**Hand-over after the customer visit: delivery robot with a face**

The customer makes service robots and sells them to hospitals through dealers. They need an indoor robot on wheels that carries medicines and specimens between wards and rides the lift by itself. Volume is 300 a year. It sells as a premium product, but tooling has to pay back at that volume.

**Cargo**
- Two levels, locked separately, 10 kg on each. Each takes a box of 260 x 300 mm, 220 mm high.
- Staff open a level with their existing 13.56 MHz cards, in under 5 s. Nothing opened may stick out more than 50 mm.
- Moving doors press a hand with 67 N at most. They stay shut without power, yet a key holder must get in.

**Getting about**
- At most 550 mm wide, 600 long and 1,200 high. It turns on the spot within a 700 mm circle.
- 0.8 m/s in corridors. Ramps of 1:12, sills of 10 mm, lift gaps of 30 mm.
- It must hold on a ramp without power, and a dead robot must be pushable.
- Nine hours' work per charge. It recharges by itself within 8 hours, with a plug as a second way.

**People around it**
- From full speed on the level it stops within 250 mm. It needs a red stop button on a yellow ground, and stays stopped until reset.
- It stops when its foot touches anyone.
- A 40 N push at 1 m height must not tip it over.

**Look and care**
- A friendly face is printed on the front: 250 x 320 mm, flat and unbroken.
- Outside and cargo space are wiped daily with a damp cloth.
- At most 60 kg, so that two people can lift it over a step.
- Dealers work with hand tools, and change the battery within 15 minutes.

The designer's answer:

## What corridor, ramp and lift ask for

The mass budget is 48 kg. Adding up the pieces gives about 53 kg, so I use 53 kg empty and 73 kg loaded.

- Ramp of 1:12: 73 x 9.81 x 0.083 = 59 N, plus about 21 N of rolling drag at 3%. That makes 80 N.
- Stop at 2 m/s²: 73 x 2 = 146 N at the floor, over 0.8²/(2 x 2) = 160 mm.
- Hand lift: 53 x 9.81 / 2 = 260 N on each side.

## Keeping the driven wheels on the floor

Turning within 700 mm puts the drive axle in the middle. The bumper's corner then sweeps 308 mm. With the axle 100 mm further back, as on a three-wheeler, it would sweep 392 mm, a 784 mm circle.

Fixed drive wheels between four fixed casters lose their grip in any hollow. So the body stands on four 75 mm casters, and each 170 mm drive wheel slides on two 12 mm rods. It can move 12 mm down and 18 mm up.

Each wheel has two springs of 3.07 N/mm, compressed 22.8 mm, which give 140 N. With 44 N of its own weight a tyre bears about 183 N, whatever the cargo. At a friction of 0.6 both grip with 220 N, enough for ramp and stop. Fully down, a tyre keeps 183 - 74 = 109 N and both grip with 131 N: enough for the ramp, but the stop grows to 178 mm.

The price is a soft stance. Empty, the casters keep only 520 - 367 = 153 N, so the body starts to lean at 153 x 0.142 = 22 N of side push at 1 m, or 18 N with the casters swung inward.

## 83 mm between wheel and battery

A geared motor in line with its wheel is usually over 100 mm long, and only 83 mm lie between hub cover and battery tray. A direct-drive hub motor puts the motor inside the wheel and leaves that room for brake and bracket.

| Per wheel | Needed | Given |
|---|---|---|
| Torque on the ramp | 80/2 x 0.085 = 3.4 N m | 6.5 rated, 16 peak |
| Speed | 90 rpm for 0.8 m/s | 90 rpm |
| Holding on the ramp | 59/2 x 0.085 = 2.5 N m | 4 N m brake |
| Axle at the bracket | 294 N x 54 mm + 176 N x 85 mm = 31 N m | 108 MPa in C45, 15 mm with a 9 mm bore |

The last row takes the wheel fully up and a side force of 0.6 times its load. It leaves out the notch of the sharp shoulder there: fatigue must be worked out, and the shoulder given a radius. There is no reducer. Two 6003 bearings carry the wheel. Two set screws on a flat take the motor's reaction, and that joint needs a torque test.

## Doors that stay inside the footprint and keep the face whole

A hinged door as wide as the cabinet swings out 430 mm. A hinged pair swings half as far and splits the face. A roller shutter can't carry a flat print.

I choose two sash doors. The upper one slides down in front of the lower, and the lower one slides up behind the upper. Each travels 312 mm, in 3.9 s at 80 mm/s. Only one level can be fully open at a time, which suits separate locking; when both doors run together, the closing one starts 0.5 s ahead, and both levels are partly open for the other 3.4 s. The lower doorway is 311 mm high although the level behind it is 390.

Lifted on one side, a door's weight would act 185 mm from a bush only 68 mm long. So each door has a screw on both sides, and one belt turns both from one stepper motor.

- Force: the driver stalls at 33 N, which lifts a door of about 20 N with 13 N to spare. On the way down the weight adds to it, so 53 N.
- Motor: 33 N x 8 mm / (2π x 0.5) = 0.084 N m, at an assumed efficiency of 50%. At 70% the same torque gives 46 N, and 66 N with the weight. A driver set to 45 N would then press with 63 + 20 = 83 N.
- Lock: the screws run back under load, so a 0.3 N m power-off brake holds the door. That equals 0.3 x 2π / 0.008 = 236 N.
- Guides: 10 mm rods and ball bushes. Light curtains guard both doorways, and the face door has soft sensing edges.

## Pieces and processes at 300 a year

| Pieces | Material | Process, and what it asks |
|---|---|---|
| Chassis | S235, 3 mm | laser, folded; powder-coated |
| Deck, floor, shelf, top plate, battery tray, hatch, door stiffeners, key shutter | 5052-H32 | laser, most folded; tabs need bend room |
| Posts, spacers, hub drum and cover | 6061-T6 | turned; hub seats in one chucking |
| Uprights, wheel brackets, nut blocks, skin stiffeners | 6061-T6 | from bar, milled |
| Axle; wheel seat | C45; S235 | turned; laser with milled rod pockets |
| Sleeves, spring guides | phosphor bronze, acetal | turned |
| Base shells, side skins, rim, roof, cargo trays | ABS | vacuum-formed; draft, cheap tools |
| Doors, liners, rear cover, top cover | ABS, 3 mm | flat-cut, bent hot; curved one way only |
| Hand holds, pillars | ABS | injection-moulded |
| Diffusers | resin | printed |
| Tyres; bumpers | NR; EPDM | pressed |
| Bumper rails | S235 | laser, rolled |
| Charging bars | brass C360 | sawn, nickel-plated |

Bought: hub motors, brakes, bearings, casters, rods, bushes, lead screws, steppers, battery, computer, servo drive, safety relay, key lock, scanner, camera and sonars.

## Stopping, and what stays live

The roof button and two switch strips behind the bumpers feed a safety relay. It has the wheels braked, and 0.5 s later opens torque-off, drive relay and door supply. All brakes then close, while the computer stays on.

The bumper stands only 2 to 4 mm proud, and its strip trips after 1 mm. It can't absorb a run at speed. The scanner must first slow the robot to 0.1 m/s. It sees about 217 degrees, so reversing is also held to 0.1 m/s, with sonars behind.

The battery holds 25.6 x 24 = 614 Wh. Standing, the electronics draw 1.7 A, or 44 W. Driving adds 20 W to hold the wheel brakes open and 21 N x 0.8 m/s = 17 W at the wheels. An average of 60 W, with less than half of the time spent driving, gives 10.2 hours. Driving without a pause gives 7.6 at most. The charger gives 5 A. With computer and boards drawing their full 1.7 A, 3.3 A are left for the battery, which takes 24 / 3.3 = 7.3 hours. A 4 A charger would leave only 2.3 A, and take over 10 hours.

## Cables

Battery and drive leads stay under the deck. Each hub motor's leads leave through its hollow axle, and its brake has a lead of its own. They hang in slack loops, as the wheel moves on its rods. Signals and the supplies for computer and doors rise through 30 mm grommets in the deck, and then behind the liners. The front shell's leads have a loop, so it can stand 150 mm off while they are plugged in. The rear shell carries none: switch, socket, sonars, charging bars and brake knobs sit on the chassis wall.

## Order of build and service

1. Fit casters, rear-wall parts, servo drive, battery tray and power board to the chassis.
2. Lift in each wheel module from below and drop its springs on.
3. Add bumpers, then the deck, which draws the springs down.
4. Build the cabinet frame aside and bolt it on four posts.
5. Fit roof, doors, side skins and rear cover, then battery, hatch and shells.

For the battery, ten screws free the rear shell and four the hatch. The pack slides out backward.

## Check against the brief

| Target | Verdict |
|---|---|
| 300 a year, premium | small tools chosen; not costed |
| Box 260 x 300 x 220 | met: tray floor 294 x 342; over the tray's wall 257 mm are free in the upper doorway and 261 in the lower |
| 10 kg a level | met by calculation: the shelf bends 1 to 2 mm, at about 98 x 350 / (8 x 700) = 6 MPa of its 193 MPa yield |
| Cards; opening under 5 s | 13.56 MHz reader; met from both doors shut, 3.9 s; if the other level is still open, the doors would take about 8 s in turn, so both run together, the closing one 0.5 s ahead, in 4.4 s, which leaves 0.6 s for card and ramp-up: to be timed. If either is blocked, both stop, as side by side they would press an arm with 2 x 66 = 132 N; that stop is to be tested, and as the force can peak before it, each driver must be cut back to 67 / 2 - 20 = 13 N on the way down |
| Projection 50 mm | met: none |
| Hand force 67 N | 53 N calculated, and 66 N if the screws reach 70% efficiency; to be measured, and each driver set by force gauge |
| Shut without power; key access | shut: met, each door has its own brake, 236 N against 20 N of weight. Key: to be tested, as the doors have no handle and are moved with flat palms; any slim tool fits the slots in the rear cover that free the brakes, so a lock turns a shutter behind them; whether a bent wire gets past it, or down to the brakes' levers through the vents 34 mm above them, is to be tested |
| 550 x 600 x 1,200 | met: 491 x 518 x 1,084 |
| 700 mm circle | met: 616 mm |
| 0.8 m/s; ramp 1:12 | met: 90 rpm give 0.8 m/s, and the ramp takes 3.4 of 6.5 N m, but ramps are driven at 0.4 m/s, as a hard stop downhill pitches the body |
| Holds on a ramp; pushable | met: 94 N against 59 N; two release knobs |
| 10 mm sill, 30 mm gap | to be tested; sills need a slow run-up. Riding the lift alone also needs a radio link to its control, still to be worked out |
| Nine hours; 8 h charge; plug | 10.2 h down to empty if it drives less than half of the time, but missed at 10.2 / 1.2 = 8.5 h with a fifth on top in reserve, and missed at 7.6 h or less if it never pauses; plug met; docking by itself, in reverse, to be tested; charge 7.3 h with the computer fully on, to be timed, as the current falls towards the end. To ask the buyer: does it stand for 60% of its shift (614 / (0.6 x 44 + 0.4 x 81) = 10.4 h)? Even then the reserve takes 59 x 9 x 1.2 / 25.6 = 24.9 Ah, so the pack must grow. If not, the pack needs 81 x 9 / 25.6 = 28.5 Ah and a fifth in reserve, so 34 Ah, with more room, a still stronger charger and a charging socket for over 5 A |
| Stop in 250 mm | about 180 mm with delay, or 200 with the wheels fully down; to be tested |
| Red on yellow; reset | met: 40 mm head on a 76 mm plate; the relay stays off until reset |
| Stops at a touch | met by calculation: the strips leave a gap of about 10 mm on each side, but a leg 70 mm thick sinks only 5² / 70 = 0.4 mm into it before it presses both. With 1 mm to trip, that stays under the 2 mm that the bumper stands proud. To be tested, as dead ends of the strips would widen the gap |
| 40 N push at 1 m | estimated to tip at about 55 N empty, with casters swung inward; to be tested |
| Face 250 x 320 | met: 280 x 363 flat |
| Wiping | smooth ABS; doors overlap but have no seals; cleaning agents to be tested |
| 60 kg; two-person lift | 48 to 53 kg, to be weighed. Two-person lift missed: the holds sit 113 mm behind the axle, so the nose drops and each person must steady it; the holds need a load test. A second pair ahead of the axle must keep it level. It has to sit below the deck, as higher up it would strike the top cover when the front shell slides on; its room among the sonar leads has to be worked out |
| Hand tools; battery in 15 min | 14 screws; to be timed |

The model below has no front holds, larger pack, charging dock or printed face. Room for the holds and the buyer's answer on the battery both hold up its release.

design.py (build123d, millimetres) builds the pieces and their assembly, and ends with product, the parts list, where each made piece names the folder of its shop programs. Its other words: bodies: what moves as one, the first standing still; joins: how the copies of a body hold; joints: a tree, each at 0 in the pose drawn; flexible: thin and springy; stops: copies that meet at the end of a range; couples: gears, screws, belts and cables; rolls: how it runs on the floor; springs: their two ends; cables: drawn only; order: each copy with the way it comes from, and how far; show: about six seconds of the product at work; along: threaded on before the wire is fixed; carries: the load of its use; yearly: how many are made in a year; spec: the ratings, loads, sizes and flows of such a product; drives: what moves each axis; tools: tool points with their payload. Part 1 of 4:

FILE: design.py
"""Indoor delivery robot: a differential-drive base under a two-level cabinet with driven sash doors.

z is up, the robot faces -y, +x is its left, and the origin lies on the floor between the drive wheels.
"""

import math
from collections import defaultdict
from functools import cache
from itertools import pairwise

from build123d import *


# Stock; cut edges that no step breaks are deburred by hand
WALL = 3  # formed and hot-bent ABS
PLATE = 3.04
SHEET = 1.9
SEAT_T = 4.76  # 3/16 inch plate
PLATE_BEND = 4  # inside radius
SHEET_BEND = 2  # inside radius
PCB, BOARD_R = 1.6, 2
CLEAR = {2: 2.4, 3: 3.4, 4: 4.5, 5: 5.5, 6: 6.6, 8: 9}  # ISO 273 medium clearance holes
PITCH = {3: 0.5, 4: 0.7, 5: 0.8, 6: 1, 8: 1.25}  # ISO 261 coarse threads
CLINCH = {4: (5.4, 7.9, 2), 6: (8.7, 11, 4)}  # self-clinching nuts: hole, body, height
CLINCH_SHANK = 2.2  # the long shank, for 3 mm plate
DOWEL, DOWEL_LONG, DOWEL_SLIP = 4, 10, 4.1  # ISO 2338, and the hole that it slides into
LEAD_IN = 0.5
EDGE_BREAK = 0.3  # on edges that a hand meets under the base
GAP = 2  # between skins and doors
DRAFT = 3  # of formed walls
SIDES = (1, -1)  # left, right
ENDS = (-1, 1)  # front, rear

# Base shell
BASE_END = 256
BASE_HALF = 222  # across the corners
BASE_BOW = 243  # across the middle
BASE_R = 85
SEAM_DRAFT = 1.6  # the halves meet in a slight crease
SEAM_GAP = 0.3  # from each half to the middle
SHELL_LOW = 52
SHELL_TOP = 272
SHOULDER = [(222, 0, 0), (232, 0.04, 0.25), (242, 0.2, 0.5), (252, 0.47, 0.65), (262, 0.76, 0.62), (SHELL_TOP, 1, 0.55)]  # height, share of the way in, slope
NECK_HALF, NECK_BOW = 213, 219.5  # at the shoulder's top
NECK_END = {-1: 254, 1: 252}
NECK_R = {-1: 76, 1: 66}
SLOT_Z, SLOT_END = 250, -135  # scanner slot
DISH_Z, DISH_D, DISH_FLOOR_D, DISH_DEEP, LENS_HOLE = 180, 58, 40, 8, 32
WINDOW_T = 1.5
SONAR_D, SONAR_LONG = 13, 16
FRONT_SONARS = [(side * 15, 222) for side in SIDES]  # x, z
SIDE_SONAR = (235, -12, 246)
SIDE_SCREW = (242.6, -15, 95)
INLET_AT, INLET = (165, 68), (34, 11)  # oval opening low in the left corner
LIGHT_X, LIGHT_Z, LIGHT_ANGLE = 85, 193, 27  # inner end of a light strip, and the slant of its chord
LIGHT_HIGH, LIGHT_LOWER, LIGHT_UPPER = 22, 140, 155  # height, and length of its lower and upper edge
LIGHT_FLANGE = 6
LIGHT_BOSSES = [(35, -15.5), (115, -15.5)]
GRIP_Y, GRIP_Z = (48, 178), (235, 260)  # hand hold in each shoulder
GRIP_BACK, GRIP_WALL, GRIP_FLANGE = 188, 2.5, 9
GRIP_SCREWS = [(sum(GRIP_Y) / 2 + shift, 244) for shift in (-34, 0, 34)]  # y, z in the pocket's back wall
GRIP_TAB, GRIP_RELIEF = (90, 259), 3.5  # the deck's tab behind it: length and top
CLEAT_X = {"lower": 90, "upper": 58}
CLEAT_WIDE, CLEAT_LEGS, CLEAT_T, CLEAT_HOLE, CLEAT_PLAY = 30, (38, 30), 4, 30, 0.3
COVER_SCREWS = [(side * 150, y) for side in SIDES for y in (-200, -152)]
COVER_STANDOFF = 16

# Back of the base: all that has a lead sits on the chassis' rear wall, behind a window in the shell
REAR_SONARS, REAR_SONAR_FACE, SONAR_WINDOW = [(side * 70, 196) for side in SIDES], 254, 20
BASE_VENTS = [(0, z) for z in (90, 102, 114, 126)]
VENT = (80, 6)
CONTACT_Z, CONTACT_PITCH, CONTACT_SCREW_X, CONTACT_PLATE_SCREWS = 190, 22, 30, 104
CONTACT_WINDOW, CONTACT_PLATE, CONTACT_RELIEF = (100, 44, 12), (116, 42, 6), 10
CONTACT_BAR = (84, 9.525, 9.525)  # length, height, depth; it ends 4.5 short of the bumper's face
CONTACT_HOLE = (2.5, 7)  # for the lead; diameter and depth
MAIN_SWITCH, MAIN_SWITCH_HOLE = (97, 108), 16.2
CHARGE_SOCKET, CHARGE_SOCKET_HOLE, SWITCH_WINDOW = (-97, 108), 8.2, 30
RELEASE_X, RELEASE_Z, RELEASE_HOLE, RELEASE_WINDOW = 100, 158, 12.2, 44  # a knob for each wheel brake
RELEASE_BARREL, RELEASE_PULL = 30, 15
STANDOFF = 12  # between a skin and its tab

# Bumper
BUMPER_LOW, BUMPER_TOP = 22, 51
BUMPER_DEEP, BUMPER_WALL = 15, 2.8  # it stands 2 to 4 proud of the shell
BUMPER_FREE = 4  # its legs end this far short of the rail, so that only the strip bears a touch
RAIL_HALF, RAIL_END = 227.3, BASE_END - WALL - STANDOFF  # inner face of the rail
RAIL_KNEE, RAIL_TAPER, RAIL_RADII = 50, 8.5, (300, 70)
RAIL_SCREW_Y, RAIL_SCREW_Z = 14, 44
STRIP_Z, STRIP_HIGH, STRIP_T = 32, 14, BUMPER_DEEP - BUMPER_WALL  # the strip trips after 1 mm

# Chassis
PAN_Z = 30  # ground clearance
PAN_TOP = PAN_Z + PLATE
STEP_Y = 107  # where the pan steps up to the casters' ledges
CHASSIS_HALF, CHASSIS_END, CHASSIS_R = 195, 232, 60
WALL_HALF, APRON_LOW, FLANGE_Y = 114, 36, 208  # rear wall, front apron, and the edge of the wall's top flange
WALL_FOOT = (106, 73)  # half width and top of the rear wall's narrow foot; the rear ledges are cut from beside it
FLANGE_SCREWS = [(x, 220) for x in (-95, 0, 95)]
WING = [(CHASSIS_HALF, 100), (213, 100), (220, 25)]  # round each wheel
TONGUE = [(74, WING[0][1], 0), (74, 205, 20), (102, 233, 0), (WALL_FOOT[0], 233, 0)]  # x, y, radius; clear of a rear caster's swing
REAR_LEDGE = [(78, WING[0][1], 0), (78, 116, 0), (109, 147, 10), (109, 208, 4), (CHASSIS_HALF, 208, 30), (*WING[0], 0)]
WHEEL_WELL = [(94, 63, 6), (146, 63, 3), (146, 87, 6), (207, 87, 10), (207, 25, 1), (214, 22.5, 2)]  # its rear half; a whole wheel module drops through it
TAB_X, TAB_WIDE = 98, 40
SIDE_TAB_TOP = 105
REAR_SCREWS = [(side * TAB_X, z) for side in SIDES for z in (64, 208)]
EDGE_GROMMET, EDGE_SLOT = (60, 66), (12, 52, 12)  # ways for the front and the rear strip's lead
CASTER_X, CASTER_Y, CASTER_HIGH, CASTER_HOLES = 142, 175, 100, 48
CASTER_WHEEL, CASTER_WIDE, CASTER_TRAIL, CASTER_PLATE = 75, 25, 24, 60
LEDGE_TOP = CASTER_HIGH + PLATE
SPACER_D, SPACER_LONG = 15.875, 125
SPACERS = [(side * x, y) for side in SIDES for x, y in ((CLEAT_X["lower"], -206.7), (100, -138))]  # the lower cleats butt on the front pair
DECK_Z = LEDGE_TOP + SPACER_LONG
DECK_TOP = DECK_Z + PLATE
DECK_FRONT, DECK_R = 240, 70
POST_D, POST_LONG = 25.4, 76
POSTS = [(side * 125, y) for side in SIDES for y in (-118, 125)]
GROMMET_HOLE = 30
DECK_GROMMETS = [(55, -85), (55, 150)]

# Hub motor, in its own coordinates: z points outward from the tyre's middle, x down
TRACK = 360
WHEEL_D, TYRE_WIDE = 170, 44
AXLE_Z = WHEEL_D / 2
DRUM_D, DRUM_LIP, DRUM_BORE, DRUM_FLOOR = 146, 150, 128, 19
HUB_BOSS, HUB_SCREW_R, HUB_SCREWS = 43, 68.5, 6
BEARING_BORE, BEARING_D, BEARING_WIDE, BEARING_BALL = 17, 35, 10, 4.76  # 6003 C3
BEARING_SEAT = BEARING_D - 0.02  # N7, as the outer ring turns
BEARING_Z = (-25, DRUM_FLOOR)
WAVE_HIGH, WAVE_T = 0.7, 0.25  # wave washer on the inner bearing, as fitted and flat
COVER_FACE, COVER_SLEEVE, COVER_FLATS, COVER_END = -25, 32, 29, -46
SEAL_D, SEAL_WIDE = 25, 4
STATOR_D, STATOR_STACK, STATOR_BORE, STATOR_SEAT = 113, (-11, 13), 20, 2
ROTOR_Z = (-13, 15)
KEY, KEY_LONG, KEY_Z, KEY_DEEP = 6, 14, 10, 3.5  # DIN 6885 A
AXLE_END_D, AXLE_COLLAR, AXLE_BORE = 15, 22.5, 9
AXLE_PORT, AXLE_PORT_D = -6, 12  # where the wires leave the axle
READER_R, READER_ANGLE = 29.5, 28  # the encoder's reader, beside the phase wires
BRAKE_D, BRAKE_Z, BRAKE_HOLES = 84, (-54, -32), 51
LEVER_Z, LEVER_R, LEVER_SWING, LEVER_LUG = -45, 58, 15, 28  # the brake's release lever, and the lug for its cable

# Suspension: the body stands on four casters, and each drive wheel slides on two rods, pressed to the floor by two springs
BRACKET_HIGH, BRACKET_T, BRACKET_LONG, BRACKET_LOW = 69.85, 25.4, 120, 49
BRACKET_TOP = BRACKET_LOW + BRACKET_HIGH
BRACKET_Z = BRAKE_Z[0] - BRACKET_T / 2
BRACKET_X = TRACK / 2 + BRACKET_Z
SET_SCREW_PITCH, FLAT_LONG, FLAT_DEEP = 11, 19, 1
ROD_D, ROD_LONG, ROD_PITCH = 12, 200, 90
ROD_BORE, ROD_Z = ROD_D + 0.1, DECK_Z - ROD_LONG  # each rod's foot stands in a pocket of the wheel seat
SLEEVE_D, SLEEVE_LONG, SLEEVE_FLANGE = 16, 12, (25, 2)
SEAT_OUTLINE = [(72, 20, 6), (88, 88, 6), (126, 88, 6)]  # its rear half
SEAT_SCREWS, SEAT_DOWEL = [(BRACKET_X, -78), (82, 0), (BRACKET_X, 78)], (97, 76)  # pockets and dowels set the wheel's direction
BUFFER_D, BUFFER_BORE, BUFFER_T = 20, 12.5, 5
DROOP, BUMP = BRACKET_LOW - SLEEVE_FLANGE[1] - PAN_Z - BUFFER_T, 18  # the tyre's way down and up
SPRING_WIRE, SPRING_D, SPRING_COILS, SPRING_FREE = 2.5, 26, 10, 128  # 3 N/mm, and 70 N as fitted
SPRING_Z = BRACKET_TOP + SLEEVE_FLANGE[1]
SPRING_LONG = DECK_Z - SLEEVE_FLANGE[1] - SPRING_Z
SPRING_GUIDE = (19, SPRING_LONG - BUFFER_T - BUMP)  # diameter and length under its flange

# Electrics of the base
BATTERY, BATTERY_PLAY, BATTERY_Y = (140, 240, 106), 0.5, 117  # it slides out backward, over the bumper
BATTERY_STANDOFF, BATTERY_STANDOFF_D = 20, 7.1
BATTERY_Z, BATTERY_FRONT = PAN_TOP + BATTERY_STANDOFF, BATTERY_Y - BATTERY[1] / 2
BATTERY_FEET = [(side * 40, y) for side in SIDES for y in (30, 195)]
BATTERY_LIP, BATTERY_HANDLE = 14, (100, 36, 32)  # of the tray; the grip's pocket in the pack's end
BATTERY_STOP = (13, 6)  # the tray's two end stops: how far each reaches in over the pack, and ends short of its top and bottom
PLUG_AT, PLUG_FLANGE, PLUG_BODY, PLUG_HOLES = (-22, 88), (64, 22, 3), (36, 14, 14), 50  # the socket that the pack slides on to
PLUG_PINS = (5, 16, 12)  # the pack's two power pins: diameter, pitch and length
PLUG_FLOAT, PLUG_BUSH, PLUG_BUSH_HEAD = 1.5, (5, PLUG_FLANGE[2] + 0.2), (11, 1.5)  # it floats on two shouldered bushes
PLUG_TAB = BATTERY_FRONT - 1 - PLUG_BUSH_HEAD[1] - PLUG_BUSH[1]  # so that only its contacts touch the pack
HATCH, HATCH_Z, HATCH_HOLES = (172, 114, 6), 109, (160, 56)
PAD, PAD_R, PAD_Z = (120, 30, 6), 3, 76  # squeezed to 4
DRIVE_Y, DRIVE, DRIVE_HOLES = -57, (150, 90, 31), (138, 60)
POWER_Y, POWER_BOARD = -151, (180, 94)
POWER_HOLES = [(85, 32), (85, -42), (-85, 32), (-85, -42), (8, 28), (12, -29)]
BOARD_STANDOFF = 8
LIDAR_Y, LIDAR_BASE, LIDAR_HEAD, LIDAR_HOLES = -210, (77, 15), (70, 39), 44
CAMERA, CAMERA_BACK, CAMERA_HOLES = (60, 34, 22), -213, 44
CAMERA_SCREWS = [(side * 50, -199) for side in SIDES]
COMPUTER_Y, COMPUTER, COMPUTER_HOLES = 35, (130, 110, 38), (142, 80)  # it slides out between deck and rim
IMU_AT, IMU, IMU_HOLES = (-55, -85), (36, 36, 14), 46
RELAY_AT, RELAY, RELAY_HOLES = (-30, 165), (80, 60, 23), 94
LIGHT_BOARD, LIGHT_BOARD_AT = (110, 32), (75, -4)

# Cabinet skin
CAB_HALF, CAB_FRONT, CAB_REAR, CAB_FRONT_R, CAB_REAR_R = 215, 255, 253, 75, 65  # all four corners lie inside the bumper's outline
EDGE_R = 6
CAP_DRAFT = 2.6  # of rim and roof
RIM_LOW = SHELL_TOP + 1.5
FLOOR_Z = DECK_TOP + POST_LONG
RIM_OPENING, RIM_OPENING_Y = (398, 398, 20), 15
RIM_SCREWS = [(side * x, y) for side in SIDES for x, y in ((178, -195), (100, 221))]
BUTTON_AT, BUTTON_D = (118, 283), 12  # y, z on the right side
LAMP_AT, LAMP = (-30, 282), (40, 6)
BUTTON_HOLE, LAMP_SLOT = BUTTON_D + 0.2, (LAMP[0] + 0.4, LAMP[1] + 0.4)
SKIN_LOW, SKIN_TOP, SKIN_FRONT, SKIN_REAR = 308, 1008, -165, 180
SKIN_RETURN, GUIDE_RETURN, GUIDE_LOW = 17, 13.6, 345  # the front return is cut back for the door's arm
ROOF_EAVES = 1050
CROWN = [(12, 1048.5, 0.75), (28, 1059, 0.52), (48, 1067, 0.32), (72, 1073, 0.18), (98, 1076.2, 0.08)]  # inset, height, slope
CROWN_R = 60
SCREEN_Y, SCREEN, SCREEN_R = 10, (156, 92), 5
SCREEN_HOLES, SCREEN_STANDOFF = (184, 80), 40
STOP_Y, STOP_Z, STOP_HOLE, STOP_HIGH = 200, 1045, 22.3, 39  # on the roof, behind the crown and 8 above it; its stroke is 5
STOP_TAB, STOP_RELIEF = (200, 160, 226), 8  # the top plate's cranked tab that carries it, wide so that it acts as a beam: width, and where it rises and ends
STOP_PLATE, STOP_WINDOW, STOP_GASKET = (76, 1.5), 60, 3  # the yellow ground, the roof's hole over it, and a foam ring between them, squeezed to 2
SCOOP_D, SCOOP_SLOPE = 88, 45  # the crown is scooped out round the button, down to the eaves
SPEAKER_Z, SPEAKER_D = 820, 50
KEY_SLOT = (24, 6)  # behind each door brake's release lever, for a slim tool
CAB_VENTS = [(0, z) for z in (400, 412, 424, 436)]

# Cabinet frame
FLOOR_TOP = FLOOR_Z + PLATE
LEVEL_HIGH = (390, 316)
SHELF_Z = FLOOR_TOP + LEVEL_HIGH[0]
SHELF_TOP = SHELF_Z + PLATE
CEILING_Z = SHELF_TOP + LEVEL_HIGH[1]
CEILING_TOP = CEILING_Z + PLATE
LEVEL_Z = (FLOOR_TOP, SHELF_TOP)
FRAME_HALF, FRAME_NOSE, FRAME_END, FRAME_STEP = 197, 189.5, 228, -157
FRAME_TAB_X, FRAME_TAB_HIGH, FRAME_TAB_SCREW = 140, 34, 25
FRAME_TAB_FACE = CAB_REAR - WALL - STANDOFF
LINER_HALF, LINER_FRONT, LINER_BACK, LINER_R = 161, -205, 161, 12  # outside
LINER_LIFT, LINER_SCREW = 4, 70
UPRIGHT, UPRIGHT_HOLES = (28.575, 11.112), 16  # the front ones are the doorway's jambs, and leave a slot under 12
UPRIGHT_X = LINER_HALF + UPRIGHT[0] / 2
UPRIGHT_Y = ((-170, 130), (-156, 108))  # for each level
PILLAR_SEAT, PILLAR_FOOT, PILLAR_PILOT = 0.5, 28, 2.8  # each foot is glued in a shallow routed seat
PILLAR_LONG = CAB_HALF - WALL - LINER_HALF + PILLAR_SEAT
UNDER_ROOF = CEILING_TOP + PILLAR_LONG - PILLAR_SEAT
SKIN_PILLARS = (((10, 400), (90, 400)), ((-120, 930), (70, 930)))  # y, z for each level
KEYHOLE, KEYHOLE_SLIDE, SKIN_CLEAT_Y = (3.8, 7.5), 8, 155  # a side skin hooks in the liners, and one screw behind the rear cover locks it
SKIN_BAR, SKIN_BAR_Y = (9.525, 19.05), -142  # stiffens a side skin's front edge where the door's arm passes; its section and front face
SKIN_BAR_X, SKIN_BAR_Z = CAB_HALF - WALL - SKIN_BAR[0], (FLOOR_Z + 0.5, SHELF_TOP + 2)
SKIN_TONGUE, TONGUE_PLAY = (3, 8), 0.3  # at each of its ends
FORK, FORK_Y = 208.7, (SKIN_BAR_Y - 6, SKIN_BAR_Y + KEYHOLE_SLIDE - 1)  # floor and shelf each hold a tongue in a fork that is open to the rear
FORK_NOTCH = (12.7, FORK + 0.5)  # in the skin's bottom return: width, and how far out it reaches
ROOF_PILLARS = [(side * 85, y) for side in SIDES for y in (-105, 105)]
TRAY, TRAY_Y, TRAY_R, DOME = (310, 358, 50), -24, 20, (34, 18, 6)
CURTAIN, CURTAIN_Y, CURTAIN_LENS = (10, 24, 310), -202, 8  # a light curtain in each doorway; its lens stands ahead of the liner's edge
CURTAIN_Z, CURTAIN_SCREW_Y, CURTAIN_HOLES = LINER_LIFT + CURTAIN[2] / 2, -197, 178
CABLE_RISERS = [(135, 190), (-150, 190)]
DOOR_BOARD, DOOR_BOARD_AT = (236, 56), (-8, 192)  # on the shelf, behind the upper liner
DOOR_BOARD_HOLES = [(113, 22), (113, -22), (-113, 22), (-113, -22), (0, -20), (-30, 5), (38, 8)]
AERIALS = [(side * 103, 10) for side in SIDES]  # under the roof, clear of metal
READER_Y = -110

# Doors
DOOR_HIGH = 387
LOWER_INSET = 19  # the lower door lies this far behind the face
RIB_T = 4
EDGE_HIGH = 12  # of the soft sensing edges, white like the skin, at the face door's top and bottom
EDGE_LEAD, EDGE_LEAD_HOLE = (170, -5), 10  # where their lead rises through the shelf
BUSH = (40, 68, 26)  # width, length, height of a long housed ball bush
BUSH_CENTRE, BUSH_HOLES, BUSH_DOWELS, GUIDE_D = 13, (28, 46), ((14, 12), (-14, -12)), 10
TRAVEL = LEVEL_HIGH[0] - 2 * BUFFER_T - BUSH[1]
LOWER_Z = SKIN_TOP - DOOR_HIGH - TRAVEL
FACE_Z = LOWER_Z + TRAVEL
LOWER_BUSH_Z = FLOOR_TOP + BUFFER_T + BUSH[1] / 2
FACE_BUSH_Z = LOWER_BUSH_Z + TRAVEL
LOWER_ARM_X, FACE_ARM_X = CAB_HALF - LOWER_INSET - WALL - SHEET, 198  # inner face of the stiffeners' arms
LOWER_GUIDE = (LOWER_ARM_X - BUSH_CENTRE, -140)
FACE_GUIDE = (FACE_ARM_X - BUSH_CENTRE, -33)
GUIDES = [(side * x, y) for x, y in (LOWER_GUIDE, FACE_GUIDE) for side in SIDES]
LOWER_SWITCH, FACE_SWITCH = (LOWER_GUIDE[0], -125), (-FACE_GUIDE[0], -18)

# Door drives: each door is lifted on both sides, by two lead screws that one toothed belt under the floor turns together
DOOR_SCREW = {"face": (FACE_GUIDE[0], -68), "lower": (LOWER_GUIDE[0], -96)}  # the left one
DOOR_MOTOR_AT = {"face": (40, 196), "lower": (-40, 196)}  # behind the lower liner
BELT_Z, BELT_WIDE, BELT_T = {"face": 298, "lower": 288}, 6, 0.7  # GT2; the belt's teeth are left off
PULLEY_TEETH, PULLEY_D, PULLEY_FLANGE, PULLEY_HUB, PULLEY_FACE, PULLEY_LOCK = 20, 12.22, (16, 1), 7, 7, 5  # GT2
PULLEY_MIDDLE = PULLEY_HUB + PULLEY_FLANGE[1] + PULLEY_FACE / 2
SCREW_D, SCREW_LEAD, SCREW_END_D, SCREW_ENDS = 8, 8, 5, (28, 7.5)  # Tr8 x 8
SCREW_FLOAT = 1.5  # the foot bearing alone locates a screw, and its top end slides in its bush
FOOT_BEARING, FOOT_FLANGE, HEAD_BUSH, HEAD_FLANGE = (11, 5), (12.5, 1), (7, 5), (11, 1)  # F685 in the floor, a plain bush under the shelf
SCREW_Z, SCREW_LONG = FLOOR_TOP + FOOT_FLANGE[1], LEVEL_HIGH[0] - FOOT_FLANGE[1] - HEAD_FLANGE[1] - SCREW_FLOAT
STEPPER, STEPPER_HOLES, STEPPER_PILOT, STEPPER_LONG, STEPPER_SHAFT = 42.3, 31, 22, 40, 30  # NEMA 17
STEPPER_BRAKE, STEPPER_ENCODER = 25, 12
LOCK_Z = FLOOR_TOP + PLATE + STEPPER_LONG + STEPPER_BRAKE / 2  # level with the door brakes' release levers
LOCK_D, LOCK_LONG, LOCK_PLUG, LOCK_SQUARE = 16, 11, 10, 7  # a cam lock between the two key slots
SHUTTER, SHUTTER_BACK = (100, 56, 10), LOCK_LONG + 0.2 + SHEET  # its cam, which bars both slots: length, height and corner radius; and how deep its back lies
MOTOR_PLATE, MOTOR_SLOTS, MOTOR_SLIDE, MOTOR_WINDOW = (76, 52, 5), 60, 6, (42, 48, 4)  # the plate slides to tighten the belt
NUT_BLOCK, NUT_HOLES, NUT_SIDE_HOLES = (26, 20), 16, 10  # length and height

# Sockets, from the middle of each board
POWER_SOCKETS = {
    "battery": (-62, -37), "drive": (-8, -37), "charger": (-64, 39), "dock": (-46, 39), "rear sonars": (-22, 40), "gauge": (-8, 40),
    "computer": (18, 40), "safety": (37, 40), "cabinet": (57, 40), "switch": (74, 39),
    "right brake": (17, -40), "right light": (31, -40), "left light": (42, -40), "front sonars": (56, -40), "left brake": (72, -40),
}
DOOR_SOCKETS = {
    "supply": (95, 20), "face motor": (62, -21), "lower motor": (-62, -21), "face switch": (-20, -21), "lower switch": (20, -21),
    "speaker": (10, 21), "reader": (-36, 21), "button": (-58, 21), "lamp": (-76, 21), "emitter": (-96, 21), "receiver": (62, 21), "edges": (77, 21),
}
DRIVE_SOCKETS = {"right motor": (-48, -15), "supply": (-8, -15), "bus": (12, -15), "torque off": (29, -15), "left motor": (48, -15)}
RELAY_SOCKETS = {"board": (28, -15), "drive": (0, -15), "front edge": (-28, -15), "stop": (25, 15), "rear edge": (-25, 15)}
COMPUTER_SOCKETS, COMPUTER_SOCKET_Z, SOCKET = (-50, -25, 0, 25, 50), 22.5, (14, 9, 4)

UP = (Align.CENTER, Align.CENTER, Align.MIN)
DOWN = (Align.CENTER, Align.CENTER, Align.MAX)


def tan(degrees):
    return math.tan(math.radians(degrees))


def grid(across, along, x=0, y=0):
    """The four corners of a hole pattern."""
    return [(x + i * across / 2, y + j * along / 2) for i in SIDES for j in ENDS]


def pair(across, x=0, y=0):
    return [(x + side * across / 2, y) for side in SIDES]


def moved(spots, x, y):
    return [(x + u, y + v) for u, v in spots]


def facing(point, way):
    """A place whose z points along way."""
    return Location(Plane(point, z_dir=way))


def band(points, radii, near, far):
    """A bent strip: all that lies between near and far to the left of a path with rounded corners."""
    path = [Vector(p) for p in points]
    ways = [(b - a).normalized() for a, b in pairwise(path)]
    lefts = [Vector(-way.Y, way.X) for way in ways]
    mitres = [lefts[0], *((a + b) / (1 + a.dot(b)) for a, b in pairwise(lefts)), lefts[-1]]
    turns = [math.copysign(1, a.cross(b).Z) for a, b in pairwise(ways)]
    edges = [[p + mitre * distance for p, mitre in zip(path, mitres)] for distance in (near, far)]
    with BuildSketch() as strip:
        with BuildLine():
            for edge, distance in zip(edges, (near, far)):
                FilletPolyline(*edge, radius=[r - turn * distance for r, turn in zip(radii, turns)])
            Line(edges[0][0], edges[1][0])
            Line(edges[0][-1], edges[1][-1])
        make_face()
    return strip.sketch.face()


def folded(middle, thickness, radius):
    """The section of a folded sheet, from the corners of its middle line."""
    return band(middle, [radius + thickness / 2] * (len(middle) - 2), -thickness / 2, thickness / 2)


def rounded(corners):
    """An outline from (x, y, radius) corners."""
    with BuildSketch() as outline:
        with BuildLine():
            Polyline(*[corner[:2] for corner in corners], close=True)
        make_face()
        for x, y, radius in corners:
            if radius:
                fillet(outline.vertices().sort_by_distance((x, y, 0))[0], radius)
    face = outline.sketch.face()
    return face if face.normal_at().Z > 0 else -face


def both_sides(corners):
    """The corners of the left half, then their mirror images."""
    return [*corners, *((-x, *rest) for x, *rest in reversed(corners))]


def both_ends(corners):
    """The corners of the rear half, then their mirror images."""
    return [*corners, *((x, -y, *rest) for x, y, *rest in reversed(corners))]


def turned(*profile):
    """The half section of a round piece, from (diameter, z) corners."""
    return Plane.XZ * rounded([(d / 2, z, 0) for d, z in profile])


def rims(part, diameter, *heights):
    """The circular edges of one diameter at these heights."""
    return [e for e in part.edges().filter_by(GeomType.CIRCLE) if abs(2 * e.radius - diameter) < 0.1 and any(abs(e.arc_center.Z - z) < 0.01 for z in heights)]


# Base shell and its fittings


def base_plan(end, share=0, inset=0, slope=0, past=0):
    """Front or rear half of the base's outline, a share of the way in to the shoulder's top; past runs it on beyond the seam."""
    def blend(low, high):
        return low + (high - low) * share - inset

    half, length, r = blend(BASE_HALF, NECK_HALF), blend(BASE_END, NECK_END[end]), blend(BASE_R, NECK_R[end])
    bow = blend(BASE_BOW, NECK_BOW) - inset * (math.hypot(1, slope) - 1)
    seam = math.radians(SEAM_DRAFT)
    cx, cy = half - r, length - r
    flank = ((bow - cx) ** 2 + cy**2 - r**2) / (2 * ((bow - cx) * math.cos(seam) - cy * math.sin(seam) - r))
    start, meet = math.asin(math.sin(seam) - past / flank), math.asin((cy + flank * math.sin(seam)) / (flank - r))
    side_arc = [(bow + flank * (math.cos(a) - math.cos(seam)), flank * (math.sin(a) - math.sin(seam))) for a in (start, (start + meet) / 2, meet)]
    corner_arc = [(cx + r * math.cos(a), cy + r * math.sin(a)) for a in (meet, meet / 2 + math.pi / 4, math.pi / 2)]
    with BuildSketch() as plan:
        with BuildLine():
            for side in SIDES:
                for arc in (side_arc, corner_arc):
                    ThreePointArc(*[(side * x, end * y) for x, y in arc])
            for x, y in (side_arc[0], corner_arc[-1]):
                Line((x, end * y), (-x, end * y))
        make_face()
    return plan.sketch.face()


def base_wall(end, inset, low=SHELL_LOW, past=0):
    """The upright part of a half base, below its shoulder."""
    return Solid.extrude(Plane.XY.offset(low) * base_plan(end, inset=inset, past=past), (0, 0, SHOULDER[0][0] - low))


@cache
def base_body(end, inset=0, low=SHELL_LOW, past=0):
    """A half base as a solid, inset from its skin."""
    wall = base_wall(end, inset, low, past)
    with BuildPart() as body:
        add(wall)
        loft([Plane.XY.offset(z) * base_plan(end, share, inset, slope, past) for z, share, slope in SHOULDER])
        if end < 0:
            grow = inset * tan(21)
            with Locations(facing((0, inset - BASE_END, DISH_Z), (0, 1, 0))):
                Cone(DISH_D / 2 + grow, DISH_FLOOR_D / 2 + grow, DISH_DEEP, align=UP, mode=Mode.SUBTRACT)
    return body.part


def light_plane():
    """The chord of the left light strip: x along it, y up, z outward."""
    return Plane((LIGHT_X, -BASE_END, LIGHT_Z), x_dir=(1, tan(LIGHT_ANGLE), 0), z_dir=(tan(LIGHT_ANGLE), -1, 0))


def light_outline(grow=0):
    high = LIGHT_HIGH / 2
    outline = rounded([(0, -high, 9), (LIGHT_LOWER, -high, 9), (LIGHT_UPPER, high, 7), (0, high, 9)])
    return Face(outline.outer_wire().offset_2d(grow)) if grow else outline


def light_window(grow=0):
    return Solid.extrude(light_plane().offset(-20) * light_outline(grow), light_plane().z_dir * 60)


def grip_outline(grow=0):
    (y0, y1), (z0, z1) = GRIP_Y, GRIP_Z
    return rounded([(y + i * grow, z + j * grow, 7 + grow) for y, z, i, j in ((y0, z0, -1, -1), (y1, z0, 1, -1), (y1, z1, 1, 1), (y0, z1, -1, 1))])


def make_front_shell():
    with BuildPart() as shell:
        add(base_body(-1, past=-SEAM_GAP))
        add(base_body(-1, WALL), mode=Mode.SUBTRACT)
        with Locations((0, SLOT_END, SLOT_Z)):  # scanner slot
            Box(2 * BASE_BOW, BASE_END, 40, align=(Align.CENTER, Align.MAX, Align.MIN), mode=Mode.SUBTRACT)
        add([light_window(), light_window().mirror(Plane.YZ)], mode=Mode.SUBTRACT)
        with BuildSketch(Plane.XZ.offset(BASE_END)):
            with Locations((0, DISH_Z)):
                Circle(LENS_HOLE / 2)
            with Locations(*FRONT_SONARS):
                Circle(SONAR_D / 2)
            with Locations(INLET_AT):
                SlotOverall(*INLET)
        extrude(amount=-20, mode=Mode.SUBTRACT)
        with BuildSketch(Plane.YZ):
            with Locations(SIDE_SONAR[1:]):
                Circle(SONAR_D / 2)
            with Locations(SIDE_SCREW[1:]):
                Circle(CLEAR[4] / 2)
        extrude(amount=BASE_BOW, both=True, mode=Mode.SUBTRACT)
    return shell.part


def rear_windows():
    """The rear shell's round openings, by diameter."""
    return {SONAR_WINDOW: REAR_SONARS, SWITCH_WINDOW: [MAIN_SWITCH, CHARGE_SOCKET], RELEASE_WINDOW: pair(2 * RELEASE_X, y=RELEASE_Z)}


def make_rear_shell():
    with BuildPart() as shell:
        add(base_body(1, past=-SEAM_GAP))
        add(base_body(1, WALL), mode=Mode.SUBTRACT)
        extrude(Plane.YZ * grip_outline(), BASE_BOW, both=True, mode=Mode.SUBTRACT)
        with BuildSketch(Plane.XZ.offset(-BASE_END - 1)):
            with Locations((0, CONTACT_Z)):
                RectangleRounded(*CONTACT_WINDOW)
            with Locations(*BASE_VENTS):
                SlotOverall(*VENT)
            for diameter, spots in (rear_windows() | {CLEAR[4]: REAR_SCREWS}).items():
                with Locations(*spots):
                    Circle(diameter / 2)
        extrude(amount=10, mode=Mode.SUBTRACT)
    return shell.part


@cache
def make_left_diffuser():
    outside, inside, behind = (base_wall(-1, inset) for inset in (0, WALL, WALL + 2))
    with BuildPart() as diffuser:
        add(light_window(LIGHT_FLANGE))
        with BuildSketch(light_plane()):
            with Locations(*LIGHT_BOSSES):
                Circle(3.5)
        extrude(amount=40)
        add(behind, mode=Mode.SUBTRACT)
        with BuildSketch(light_plane()):  # bosses for the light board
            with Locations(*LIGHT_BOSSES):
                Circle(3.5)
        extrude(amount=40)
        add(inside, mode=Mode.INTERSECT)
        add((light_window(-0.3) & outside) - inside)
        with BuildSketch(light_plane()):
            with Locations(*LIGHT_BOSSES):
                Circle(1.2)
        extrude(amount=10, mode=Mode.SUBTRACT)
    return diffuser.part


def make_right_diffuser():
    return mirror(make_left_diffuser(), Plane.YZ)


def grip_cup(wall=0):
    """The hand hold's pocket as a solid, drafted along x, and grown by a wall."""
    taper = (BASE_BOW - GRIP_BACK) * tan(1)
    with BuildPart() as cup:
        loft([Plane.YZ.offset(GRIP_BACK - wall) * grip_outline(wall - taper), Plane.YZ.offset(BASE_BOW) * grip_outline(wall)])
        fillet(cup.edges().group_by(Axis.X)[0], 3 + wall)
    return cup.part


def grip_pins():
    """The cored screw holes in the pocket's back wall, as solids."""
    return [Solid.make_cone(CLEAR[4] / 2, CLEAR[4] / 2 + 0.05, GRIP_WALL, Plane((GRIP_BACK - GRIP_WALL, y, z), z_dir=(1, 0, 0))) for y, z in GRIP_SCREWS]


@cache
def make_left_hand_hold():
    inside, behind, cup, pocket = base_body(1, WALL), base_body(1, WALL + 2), grip_cup(GRIP_WALL), grip_cup()
    with BuildPart() as hold:
        extrude(Plane.YZ.offset(GRIP_BACK) * grip_outline(GRIP_FLANGE), BASE_BOW - GRIP_BACK - 1)  # flange, glued behind the shell
        add(behind, mode=Mode.SUBTRACT)
        add(cup)
        add(pocket, mode=Mode.SUBTRACT)
        add(grip_pins(), mode=Mode.SUBTRACT)
        add(inside, mode=Mode.INTERSECT)
        fillet([e for e in hold.edges() if all(body.shell().distance_to(e @ 0.5) < 0.01 for body in (cup, behind))], 1)
    return hold.part


def make_right_hand_hold():
    return mirror(make_left_hand_hold(), Plane.YZ)


def make_cleat():
    """An ABS angle whose back is glued to the front shell or a side skin."""
    foot, back = CLEAT_LEGS
    with BuildPart() as cleat:
        extrude(Plane.YZ * rounded([(0, 0, 0), (foot, 0, 0), (foot, CLEAT_T, 0), (CLEAT_T, CLEAT_T, 0), (CLEAT_T, back, 0), (0, back, 0)]), CLEAT_WIDE / 2, both=True)
        with Locations((0, CLEAT_HOLE, CLEAT_T)):
            Hole(CLEAR[4] / 2)
    return cleat.part


def make_top_cover():
    """Floor and back wall of the scanner slot; its underside is z = 0. The wall rises inside the rim, and keeps fingers from the belts."""
    wall_y, high = SLOT_END + WALL / 2, FLOOR_Z - DECK_TOP - COVER_STANDOFF - WALL - GAP
    with BuildPart() as cover:
        extrude(Plane.YZ * folded([(-BASE_END, WALL / 2), (wall_y, WALL / 2), (wall_y, high)], WALL, WALL), BASE_BOW, both=True)
        extrude(base_plan(-1, 0.42, WALL + 1), high, dir=(0, 0, 1), mode=Mode.INTERSECT)
        with Locations(*[(side * (NECK_HALF + 24), SLOT_END - 6, 0) for side in SIDES]):  # the wall stays inside the shoulder
            Box(60, 20, high, align=(Align.CENTER, Align.MIN, Align.MIN), mode=Mode.SUBTRACT)
        with Locations((0, LIDAR_Y, WALL)):
            Hole(LIDAR_HEAD[0] / 2 + 1.5)
        with Locations(*[(x, y, WALL) for x, y in COVER_SCREWS]):
            Hole(CLEAR[4] / 2)
    return cover.part


def make_camera_window():
    with BuildPart() as window:
        Cylinder(DISH_FLOOR_D / 2, WINDOW_T, align=UP)
    return window.part


def rail_band(near, far, low, high, start=1):
    """A layer of the front half of the bumper, measured outward from the rail's inner face."""
    corner = RAIL_HALF - (RAIL_END - RAIL_KNEE) * tan(RAIL_TAPER)
    path = both_sides([(RAIL_HALF, -start), (RAIL_HALF, -RAIL_KNEE), (corner, -RAIL_END)])
    return Solid.extrude(Plane.XY.offset(low) * band(path, [*RAIL_RADII, *RAIL_RADII[::-1]], near, far), (0, 0, high - low))


def make_bumper_rail():
    strip = rail_band(0, PLATE, BUMPER_LOW, BUMPER_TOP)
    with BuildPart() as rail:
        add(strip)
        with BuildSketch(Plane.XZ.offset(RAIL_END - 1)):
            with Locations(*pair(2 * TAB_X, y=RAIL_SCREW_Z)):
                Circle(CLINCH[4][0] / 2)
            with Locations((0, STRIP_Z)):  # for the switch strip's lead
                Circle(CLEAR[6] / 2)
        extrude(amount=5, mode=Mode.SUBTRACT)
        with Locations(facing((0, -RAIL_SCREW_Y, RAIL_SCREW_Z), (1, 0, 0))):
            Cylinder(CLEAR[4] / 2, 2 * BASE_BOW, mode=Mode.SUBTRACT)
    return rail.part


def bumper_body():
    solid = rail_band(PLATE + BUMPER_FREE, PLATE + BUMPER_DEEP, BUMPER_LOW, BUMPER_TOP, 0.3)
    inner = rail_band(0, PLATE + 1, BUMPER_LOW, BUMPER_TOP, 0)
    with BuildPart() as body:
        add(solid)
        fillet([e for e in body.edges() if abs(e.bounding_box().size.Z) < 0.01 and e.distance_to(inner) > BUMPER_DEEP / 2], 2.5)
    return body.part


def make_bumper():
    body = bumper_body()
    channel = rail_band(0, PLATE + STRIP_T, BUMPER_LOW + BUMPER_WALL, BUMPER_TOP - BUMPER_WALL, 0)
    with BuildPart() as bumper:
        add(body)
        add(channel, mode=Mode.SUBTRACT)  # for the switch strip
    return bumper.part


# Cabinet skin


def cabinet_plan(inset=0, radius=None):
    half = CAB_HALF - inset
    return rounded(both_sides([(half, inset - CAB_FRONT, radius or CAB_FRONT_R - inset), (half, CAB_REAR - inset, radius or CAB_REAR_R - inset)]))


def cap_body(low, top, inset, past=0):
    """A drafted cap on the cabinet's outline, which it has at low; past runs the skirt on below."""
    high = top - inset - low
    with BuildPart() as cap:
        loft([Plane.XY.offset(low + rise) * cabinet_plan(inset + rise * tan(CAP_DRAFT)) for rise in (-past, high)])
        fillet(cap.edges().group_by(Axis.Z)[-1], EDGE_R - inset)
    return cap.part


def rim_body(inset=0, past=0):
    return cap_body(RIM_LOW, FLOOR_Z, inset, past)


def rim_spot(y, z):
    """A place on the outside of the rim's right skirt: x to the front, z outward."""
    return Plane(((z - RIM_LOW) * tan(CAP_DRAFT) - CAB_HALF, y, z), x_dir=(0, -1, 0), z_dir=(-1, 0, tan(CAP_DRAFT)))


def make_rim():
    with BuildPart() as rim:
        add(rim_body())
        add(rim_body(WALL, 1), mode=Mode.SUBTRACT)
        with BuildSketch(Plane.XY.offset(FLOOR_Z)):
            with Locations((0, RIM_OPENING_Y)):
                RectangleRounded(*RIM_OPENING)
            with Locations(*RIM_SCREWS):
                Circle(CLEAR[4] / 2)
        extrude(amount=-2 * WALL, mode=Mode.SUBTRACT)
        with BuildSketch(rim_spot(*BUTTON_AT)):
            Circle(BUTTON_HOLE / 2)
        extrude(amount=2 * WALL, both=True, mode=Mode.SUBTRACT)
        with BuildSketch(rim_spot(*LAMP_AT)):
            SlotOverall(*LAMP_SLOT)
        extrude(amount=2 * WALL, both=True, mode=Mode.SUBTRACT)
    return rim.part


def roof_body(inset=0, past=0):
    cap, high = cap_body(SKIN_TOP + GAP, ROOF_EAVES, inset, past), CROWN[-1][1] - SKIN_TOP
    floor = SCOOP_D / 2 + inset * tan(SCOOP_SLOPE / 2)
    with BuildPart() as body:
        add(cap)
        loft([Plane.XY.offset(z - inset * math.hypot(1, slope * (k < len(CROWN) - 1))) * cabinet_plan(step, CROWN_R) for k, (step, z, slope) in enumerate(CROWN)])
        with Locations((0, STOP_Y, ROOF_EAVES - inset)):
            Cone(floor, floor + high / tan(SCOOP_SLOPE), high, align=UP, mode=Mode.SUBTRACT)
    return body.part


def make_roof():
    with BuildPart() as roof:
        add(roof_body())
        add(roof_body(WALL, 1), mode=Mode.SUBTRACT)
        with BuildSketch(Plane.XY.offset(CROWN[-1][1])):
            with Locations((0, SCREEN_Y)):
                RectangleRounded(*SCREEN, SCREEN_R)
        extrude(amount=-2 * WALL, both=True, mode=Mode.SUBTRACT)
        extrude(Plane.XY.offset(ROOF_EAVES) * hole_pattern({STOP_WINDOW: [(0, STOP_Y)]}), -WALL, mode=Mode.SUBTRACT)
        extrude(Plane.XY.offset(UNDER_ROOF) * hole_pattern(pillar_seats(ROOF_PILLARS)), PILLAR_SEAT, both=True, mode=Mode.SUBTRACT)
    return roof.part


def make_stop_plate():
    return tube(STOP_PLATE[0], STOP_HOLE, STOP_PLATE[1])


def make_stop_gasket():
    """Keeps spills out of the roof's hole."""
    return tube(STOP_PLATE[0], STOP_WINDOW + GAP, STOP_GASKET)


def wrap_plan(face, edge, radius, inset=0, past=0, draft=0):
    """The plan of a door or of the rear cover: its face at y = face, its sides ending at y = edge."""
    way = math.copysign(1, face)
    half = CAB_HALF - inset

    def corner(y, r):
        return half - way * (y - edge) * tan(draft), y, r

    return rounded(both_sides([corner(edge - way * past, 0), corner(face - way * inset, radius - inset)]))


def door_plan(inset, past=0):
    return wrap_plan(-CAB_FRONT, SKIN_FRONT - GAP, CAB_FRONT_R, inset, past)


def rear_cover_plan(inset, past=0):
    return wrap_plan(CAB_REAR, SKIN_REAR + GAP, CAB_REAR_R, inset, past, DRAFT)


def door_skin(inset, past, high):
    with BuildPart() as door:
        extrude(door_plan(inset, past), high)
        extrude(door_plan(inset + WALL, past + 1), high, mode=Mode.SUBTRACT)
    return door.part


def make_face_door():
    return door_skin(0, 0, DOOR_HIGH - 2 * EDGE_HIGH)


def make_lower_door():
    return door_skin(LOWER_INSET, 6, DOOR_HIGH)


def make_door_edge():
    """A hollow rubber profile with a contact strip in it, laid along the face door's outline."""
    with BuildPart() as edge:
        extrude(door_plan(0), EDGE_HIGH)
        extrude(door_plan(LOWER_INSET - GAP, 1), EDGE_HIGH, mode=Mode.SUBTRACT)
    return edge.part


def make_door_rib():
    """Closes the face door's overhang, above and below, and carries a sensing edge."""
    with BuildPart() as rib:
        extrude(door_plan(WALL, -10), RIB_T)
        extrude(door_plan(LOWER_INSET - GAP), RIB_T, mode=Mode.SUBTRACT)
    return rib.part


def rear_cover_screws():
    heights = (FLOOR_Z + FRAME_TAB_SCREW, SHELF_TOP - FRAME_TAB_SCREW, CEILING_TOP - FRAME_TAB_SCREW)
    return [(side * FRAME_TAB_X, z) for side in SIDES for z in heights]


def speaker_holes():
    return [(0, SPEAKER_Z)] + [(r * math.cos(k * math.tau / n), SPEAKER_Z + r * math.sin(k * math.tau / n)) for r, n in ((8, 6), (16, 12)) for k in range(n)]


def make_rear_cover():
    with BuildPart() as cover:
        extrude(Plane.XY.offset(SKIN_LOW) * rear_cover_plan(0), SKIN_TOP - SKIN_LOW)
        extrude(Plane.XY.offset(SKIN_LOW) * rear_cover_plan(WALL, 1), SKIN_TOP - SKIN_LOW, mode=Mode.SUBTRACT)
        with BuildSketch(Plane.XZ.offset(-CAB_REAR - 1)):
            with Locations(*[(x, LOCK_Z) for x, _ in DOOR_MOTOR_AT.values()]):
                SlotOverall(*KEY_SLOT, rotation=90)
            with Locations((0, LOCK_Z)):
                Circle(MAIN_SWITCH_HOLE / 2)
            with Locations(*rear_cover_screws(), *speaker_holes()):
                Circle(CLEAR[4] / 2)
            with Locations(*CAB_VENTS):
                SlotOverall(*VENT)
        extrude(amount=10, mode=Mode.SUBTRACT)
    return cover.part


def make_key_shutter():
    """Lies across both key slots, and stands upright between them when the lock is turned."""
    with BuildPart() as shutter:
        with BuildSketch():
            RectangleRounded(*SHUTTER)
            Rectangle(LOCK_SQUARE + 0.1, LOCK_SQUARE + 0.1, mode=Mode.SUBTRACT)
        extrude(amount=SHEET)
    return shutter.part


def pillar_seats(spots):
    return {PILLAR_FOOT + 0.4: spots}


def side_skin_body(inset=0, past=0):
    """The left side skin as a solid tray."""
    def section(x):
        edge = inset + (x - CAB_HALF + SKIN_RETURN) * tan(DRAFT)
        y0, y1, z0, z1 = SKIN_FRONT + edge, SKIN_REAR - edge, SKIN_LOW + edge, SKIN_TOP - edge
        return Plane.YZ.offset(x) * rounded([(y, z, EDGE_R + 2 - edge) for y, z in ((y0, z0), (y1, z0), (y1, z1), (y0, z1))])

    with BuildPart() as body:
        loft([section(CAB_HALF - SKIN_RETURN - past), section(CAB_HALF - inset)])
        fillet(body.edges().group_by(Axis.X)[-1], EDGE_R - inset)
    return body.part

def fork_notch():
    """The ends of the slot in the skin's bottom return that clears the floor's fork as the skin slides: (y, z)."""
    return [(y, SKIN_LOW + GAP) for y in (FORK_Y[0] - KEYHOLE_SLIDE + 4, SKIN_BAR_Y + SKIN_BAR[1] - 4)]


@cache
def make_left_side_skin():
    with BuildPart() as skin:
        add(side_skin_body())
        add(side_skin_body(WALL, 1), mode=Mode.SUBTRACT)
        with Locations((CAB_HALF - GUIDE_RETURN, SKIN_FRONT - 1, GUIDE_LOW)):  # guide slot of the face door
            Box(SKIN_RETURN, 11, SKIN_TOP, align=(Align.MAX, Align.MIN, Align.MIN), mode=Mode.SUBTRACT)
        extrude(Plane.YZ.offset(CAB_HALF - WALL) * hole_pattern(pillar_seats(sum(SKIN_PILLARS, ()))), PILLAR_SEAT, mode=Mode.SUBTRACT)
        with BuildSketch(Plane.YZ.offset(FORK_NOTCH[1])):
            SlotArc(Edge.make_line(*fork_notch()), FORK_NOTCH[0])
        extrude(amount=-SKIN_RETURN, mode=Mode.SUBTRACT)
    return skin.part


def make_right_side_skin():
    return mirror(make_left_side_skin(), Plane.YZ)


def make_skin_stiffener():
    """Its inner face is x = 0, and its back is glued to a side skin."""
    (thick, wide), (tongue, high), long = SKIN_BAR, SKIN_TONGUE, SKIN_BAR_Z[1] - SKIN_BAR_Z[0]
    with BuildPart() as bar:
        Box(tongue, wide, long, align=(Align.MIN, Align.CENTER, Align.MIN))
        with Locations((0, 0, high)):
            Box(thick, wide, long - 2 * high, align=(Align.MIN, Align.CENTER, Align.MIN))
    return bar.part


def pillar_outside():
    return [(PILLAR_FOOT, 0), (PILLAR_FOOT - 0.1, 2), (20, 2), (16, PILLAR_LONG)]


def pillar_inside():
    """From the tip's pilot hole down to the foot."""
    under = PILLAR_LONG - 2
    return [(PILLAR_PILOT - 0.2, PILLAR_LONG), (PILLAR_PILOT, under - 9), (6.4, under - 9), (6.8, under), (12.2, under), (16.2, 0)]


def make_pillar():
    """A cored boss whose foot is glued behind a skin."""
    with BuildPart() as pillar:
        revolve(turned(*pillar_outside(), *pillar_inside()), Axis.Z)
        fillet(rims(pillar, *pillar_outside()[2]), 1)
    return pillar.part


# Chassis


def casters():
    return [spot for end in ENDS for spot in pair(2 * CASTER_X, y=end * CASTER_Y)]


def rear_spacers():
    """They stand on two opposite screws of each rear caster, and tie its ledge to the deck."""
    return [(side * (CASTER_X + way * CASTER_HOLES / 2), CASTER_Y - way * CASTER_HOLES / 2) for side in SIDES for way in ENDS]


def caster_nuts(*spots):
    """The casters' screws that go into clinch nuts."""
    return [hole for x, y in spots for hole in grid(CASTER_HOLES, CASTER_HOLES, x, y) if hole not in rear_spacers()]


def seat_screws(*sides):
    return [(side * x, y) for side in sides for x, y in SEAT_SCREWS]


def seat_dowels(*sides):
    return [(side * SEAT_DOWEL[0], end * SEAT_DOWEL[1]) for side in sides for end in ENDS]


def wheel_rods(*sides):
    return [(side * BRACKET_X, end * ROD_PITCH / 2) for side in sides for end in ENDS]


def hatch_screws():
    return grid(*HATCH_HOLES, y=HATCH_Z)


def wall_nuts():
    """(x, z) on the rear wall: for the shell's standoffs, the hatch and the contact plate."""
    return REAR_SCREWS + hatch_screws() + pair(CONTACT_PLATE_SCREWS, y=CONTACT_Z)


def cheek_screws():
    """(y, z) on each cheek: the rails' ends, the front shell's screw, and the rest behind the rear shell."""
    _, y, z = SIDE_SCREW
    return pair(2 * RAIL_SCREW_Y, y=RAIL_SCREW_Z) + pair(2 * y, y=z)


def deck_screws():
    return SPACERS + rear_spacers() + wheel_rods(*SIDES)


def deck_nuts():
    """Clinch nuts on top of the deck, and under it."""
    return CAMERA_SCREWS, COVER_SCREWS + grid(*COMPUTER_HOLES, y=COMPUTER_Y) + pair(RELAY_HOLES, *RELAY_AT)


def hole_pattern(sizes):
    """A sketch of round holes, from {diameter: places}."""
    with BuildSketch() as pattern:
        for diameter, spots in sizes.items():
            with Locations(*spots):
                Circle(diameter / 2)
    return pattern.sketch


def make_chassis():
    """A pan with a ledge and an apron in front, a ledge for each rear caster, a wall behind that carries the deck, and a cheek on each side."""
    half = PLATE / 2
    wall, step, ledge, pan, flange = RAIL_END - half, STEP_Y + half, CASTER_HIGH + half, PAN_Z + half, DECK_Z - half
    steps = [(-wall, APRON_LOW), (-wall, ledge), (-step, ledge), (-step, pan), (wall, pan), (wall, flange), (FLANGE_Y, flange)]
    rear_steps = [(WING[0][1], pan), (step, pan), (step, ledge), (wall, ledge)]
    cheeks = both_sides([(RAIL_HALF - half, SIDE_TAB_TOP), (RAIL_HALF - half, PAN_Z + half)])
    wing = [(WING[1][0], -WING[1][1], 6), (WING[2][0], -WING[2][1], 0), (*WING[2], 0), (*WING[1], 6)]
    front = [(WALL_HALF, -RAIL_END - 1, 0), (WALL_HALF, -CHASSIS_END, 0), (CHASSIS_HALF, -CHASSIS_END, CHASSIS_R), (CHASSIS_HALF, -WING[0][1], 0)]
    plan = rounded(both_sides([*front, *wing, *TONGUE, (WALL_FOOT[0], RAIL_END + 1, 0)]))
    upright_holes = {
        3: moved(POWER_HOLES, 0, POWER_Y),
        DOWEL_SLIP: seat_dowels(*SIDES),
        CLEAR[4]: BATTERY_FEET,
        CLINCH[4][0]: grid(*DRIVE_HOLES, y=DRIVE_Y),
        CLINCH[6][0]: caster_nuts(*casters()) + seat_screws(*SIDES),
        CLEAR[6]: SPACERS + rear_spacers(),
    }
    wall_holes = {
        CLINCH[4][0]: wall_nuts(), SONAR_D: REAR_SONARS, MAIN_SWITCH_HOLE: [MAIN_SWITCH], CHARGE_SOCKET_HOLE: [CHARGE_SOCKET], RELEASE_HOLE: pair(2 * RELEASE_X, y=RELEASE_Z),
        CONTACT_RELIEF: moved(contact_screws() + contact_leads(), 0, CONTACT_Z),
    }
    with BuildPart() as outline:
        extrude(plan, LEDGE_TOP)
        with Locations((0, RAIL_END, WALL_FOOT[1])):
            Box(2 * WALL_HALF, RAIL_END, DECK_Z - WALL_FOOT[1], align=UP)
    with BuildPart() as rear_ledge:
        extrude(Plane.YZ * folded(rear_steps, PLATE, PLATE_BEND), RAIL_HALF, both=True)
        extrude(rounded(REAR_LEDGE), LEDGE_TOP, mode=Mode.INTERSECT)
        mirror(about=Plane.YZ)
    with BuildPart() as chassis:
        extrude(Plane.YZ * folded(steps, PLATE, PLATE_BEND), RAIL_HALF, both=True)
        add(outline, mode=Mode.INTERSECT)
        add(rear_ledge)
        extrude(Plane.XZ * folded(cheeks, PLATE, PLATE_BEND), WING[2][1], both=True)
        for side in SIDES:
            extrude(rounded([(side * x, y, r) for x, y, r in both_ends(WHEEL_WELL)]), CASTER_HIGH, mode=Mode.SUBTRACT)
        extrude(hole_pattern(upright_holes), LEDGE_TOP, mode=Mode.SUBTRACT)
        extrude(Plane.XY.offset(DECK_Z) * hole_pattern({CLINCH[4][0]: FLANGE_SCREWS}), -PLATE, mode=Mode.SUBTRACT)
        extrude(Plane.XZ * hole_pattern({CLEAR[4]: pair(2 * TAB_X, y=RAIL_SCREW_Z)}), BASE_END, both=True, mode=Mode.SUBTRACT)
        extrude(Plane.XZ.offset(STEP_Y) * hole_pattern({GROMMET_HOLE: [EDGE_GROMMET]}), PLATE, mode=Mode.SUBTRACT)
        extrude(Plane.XZ.offset(-RAIL_END) * hole_pattern(wall_holes), PLATE, mode=Mode.SUBTRACT)
        with BuildSketch(Plane.XZ.offset(-RAIL_END)):  # the battery's way out
            with Locations((0, BATTERY_Z + BATTERY[2] / 2)):
                RectangleRounded(BATTERY[0] + GAP, BATTERY[2] + GAP, 4)
        extrude(amount=PLATE, mode=Mode.SUBTRACT)
        with Locations((0, RAIL_END, PAN_Z)):
            Box(*EDGE_SLOT, align=UP, mode=Mode.SUBTRACT)
        extrude(Plane.YZ * hole_pattern({CLINCH[4][0]: cheek_screws()}), BASE_BOW, both=True, mode=Mode.SUBTRACT)
    return chassis.part


def make_wheel_seat():
    """Carries one wheel's rods, and is doweled and screwed under the chassis; drawn for the left side, on z = 0."""
    with BuildPart() as seat:
        extrude(rounded(both_ends(SEAT_OUTLINE)), SEAT_T)
        extrude(hole_pattern({CLEAR[6]: seat_screws(1) + wheel_rods(1), DOWEL: seat_dowels(1)}), SEAT_T, mode=Mode.SUBTRACT)
        extrude(Plane.XY.offset(SEAT_T) * hole_pattern({ROD_BORE: wheel_rods(1)}), ROD_Z - PAN_Z, mode=Mode.SUBTRACT)
    return seat.part


def make_battery_hatch():
    with BuildPart() as hatch:
        with BuildSketch():
            RectangleRounded(*HATCH)
            with Locations(*grid(*HATCH_HOLES)):
                Circle(CLEAR[4] / 2, mode=Mode.SUBTRACT)
        extrude(amount=SHEET)
    return hatch.part


def tab_section(root, face, tip):
    """A tab of a plate on z = 0: it begins at root, and is bent so that its outside lies at face and it ends at the height tip."""
    half = PLATE / 2
    middle = face - math.copysign(half, face)
    return folded([(root, half), (middle, half), (middle, tip)], PLATE, PLATE_BEND)
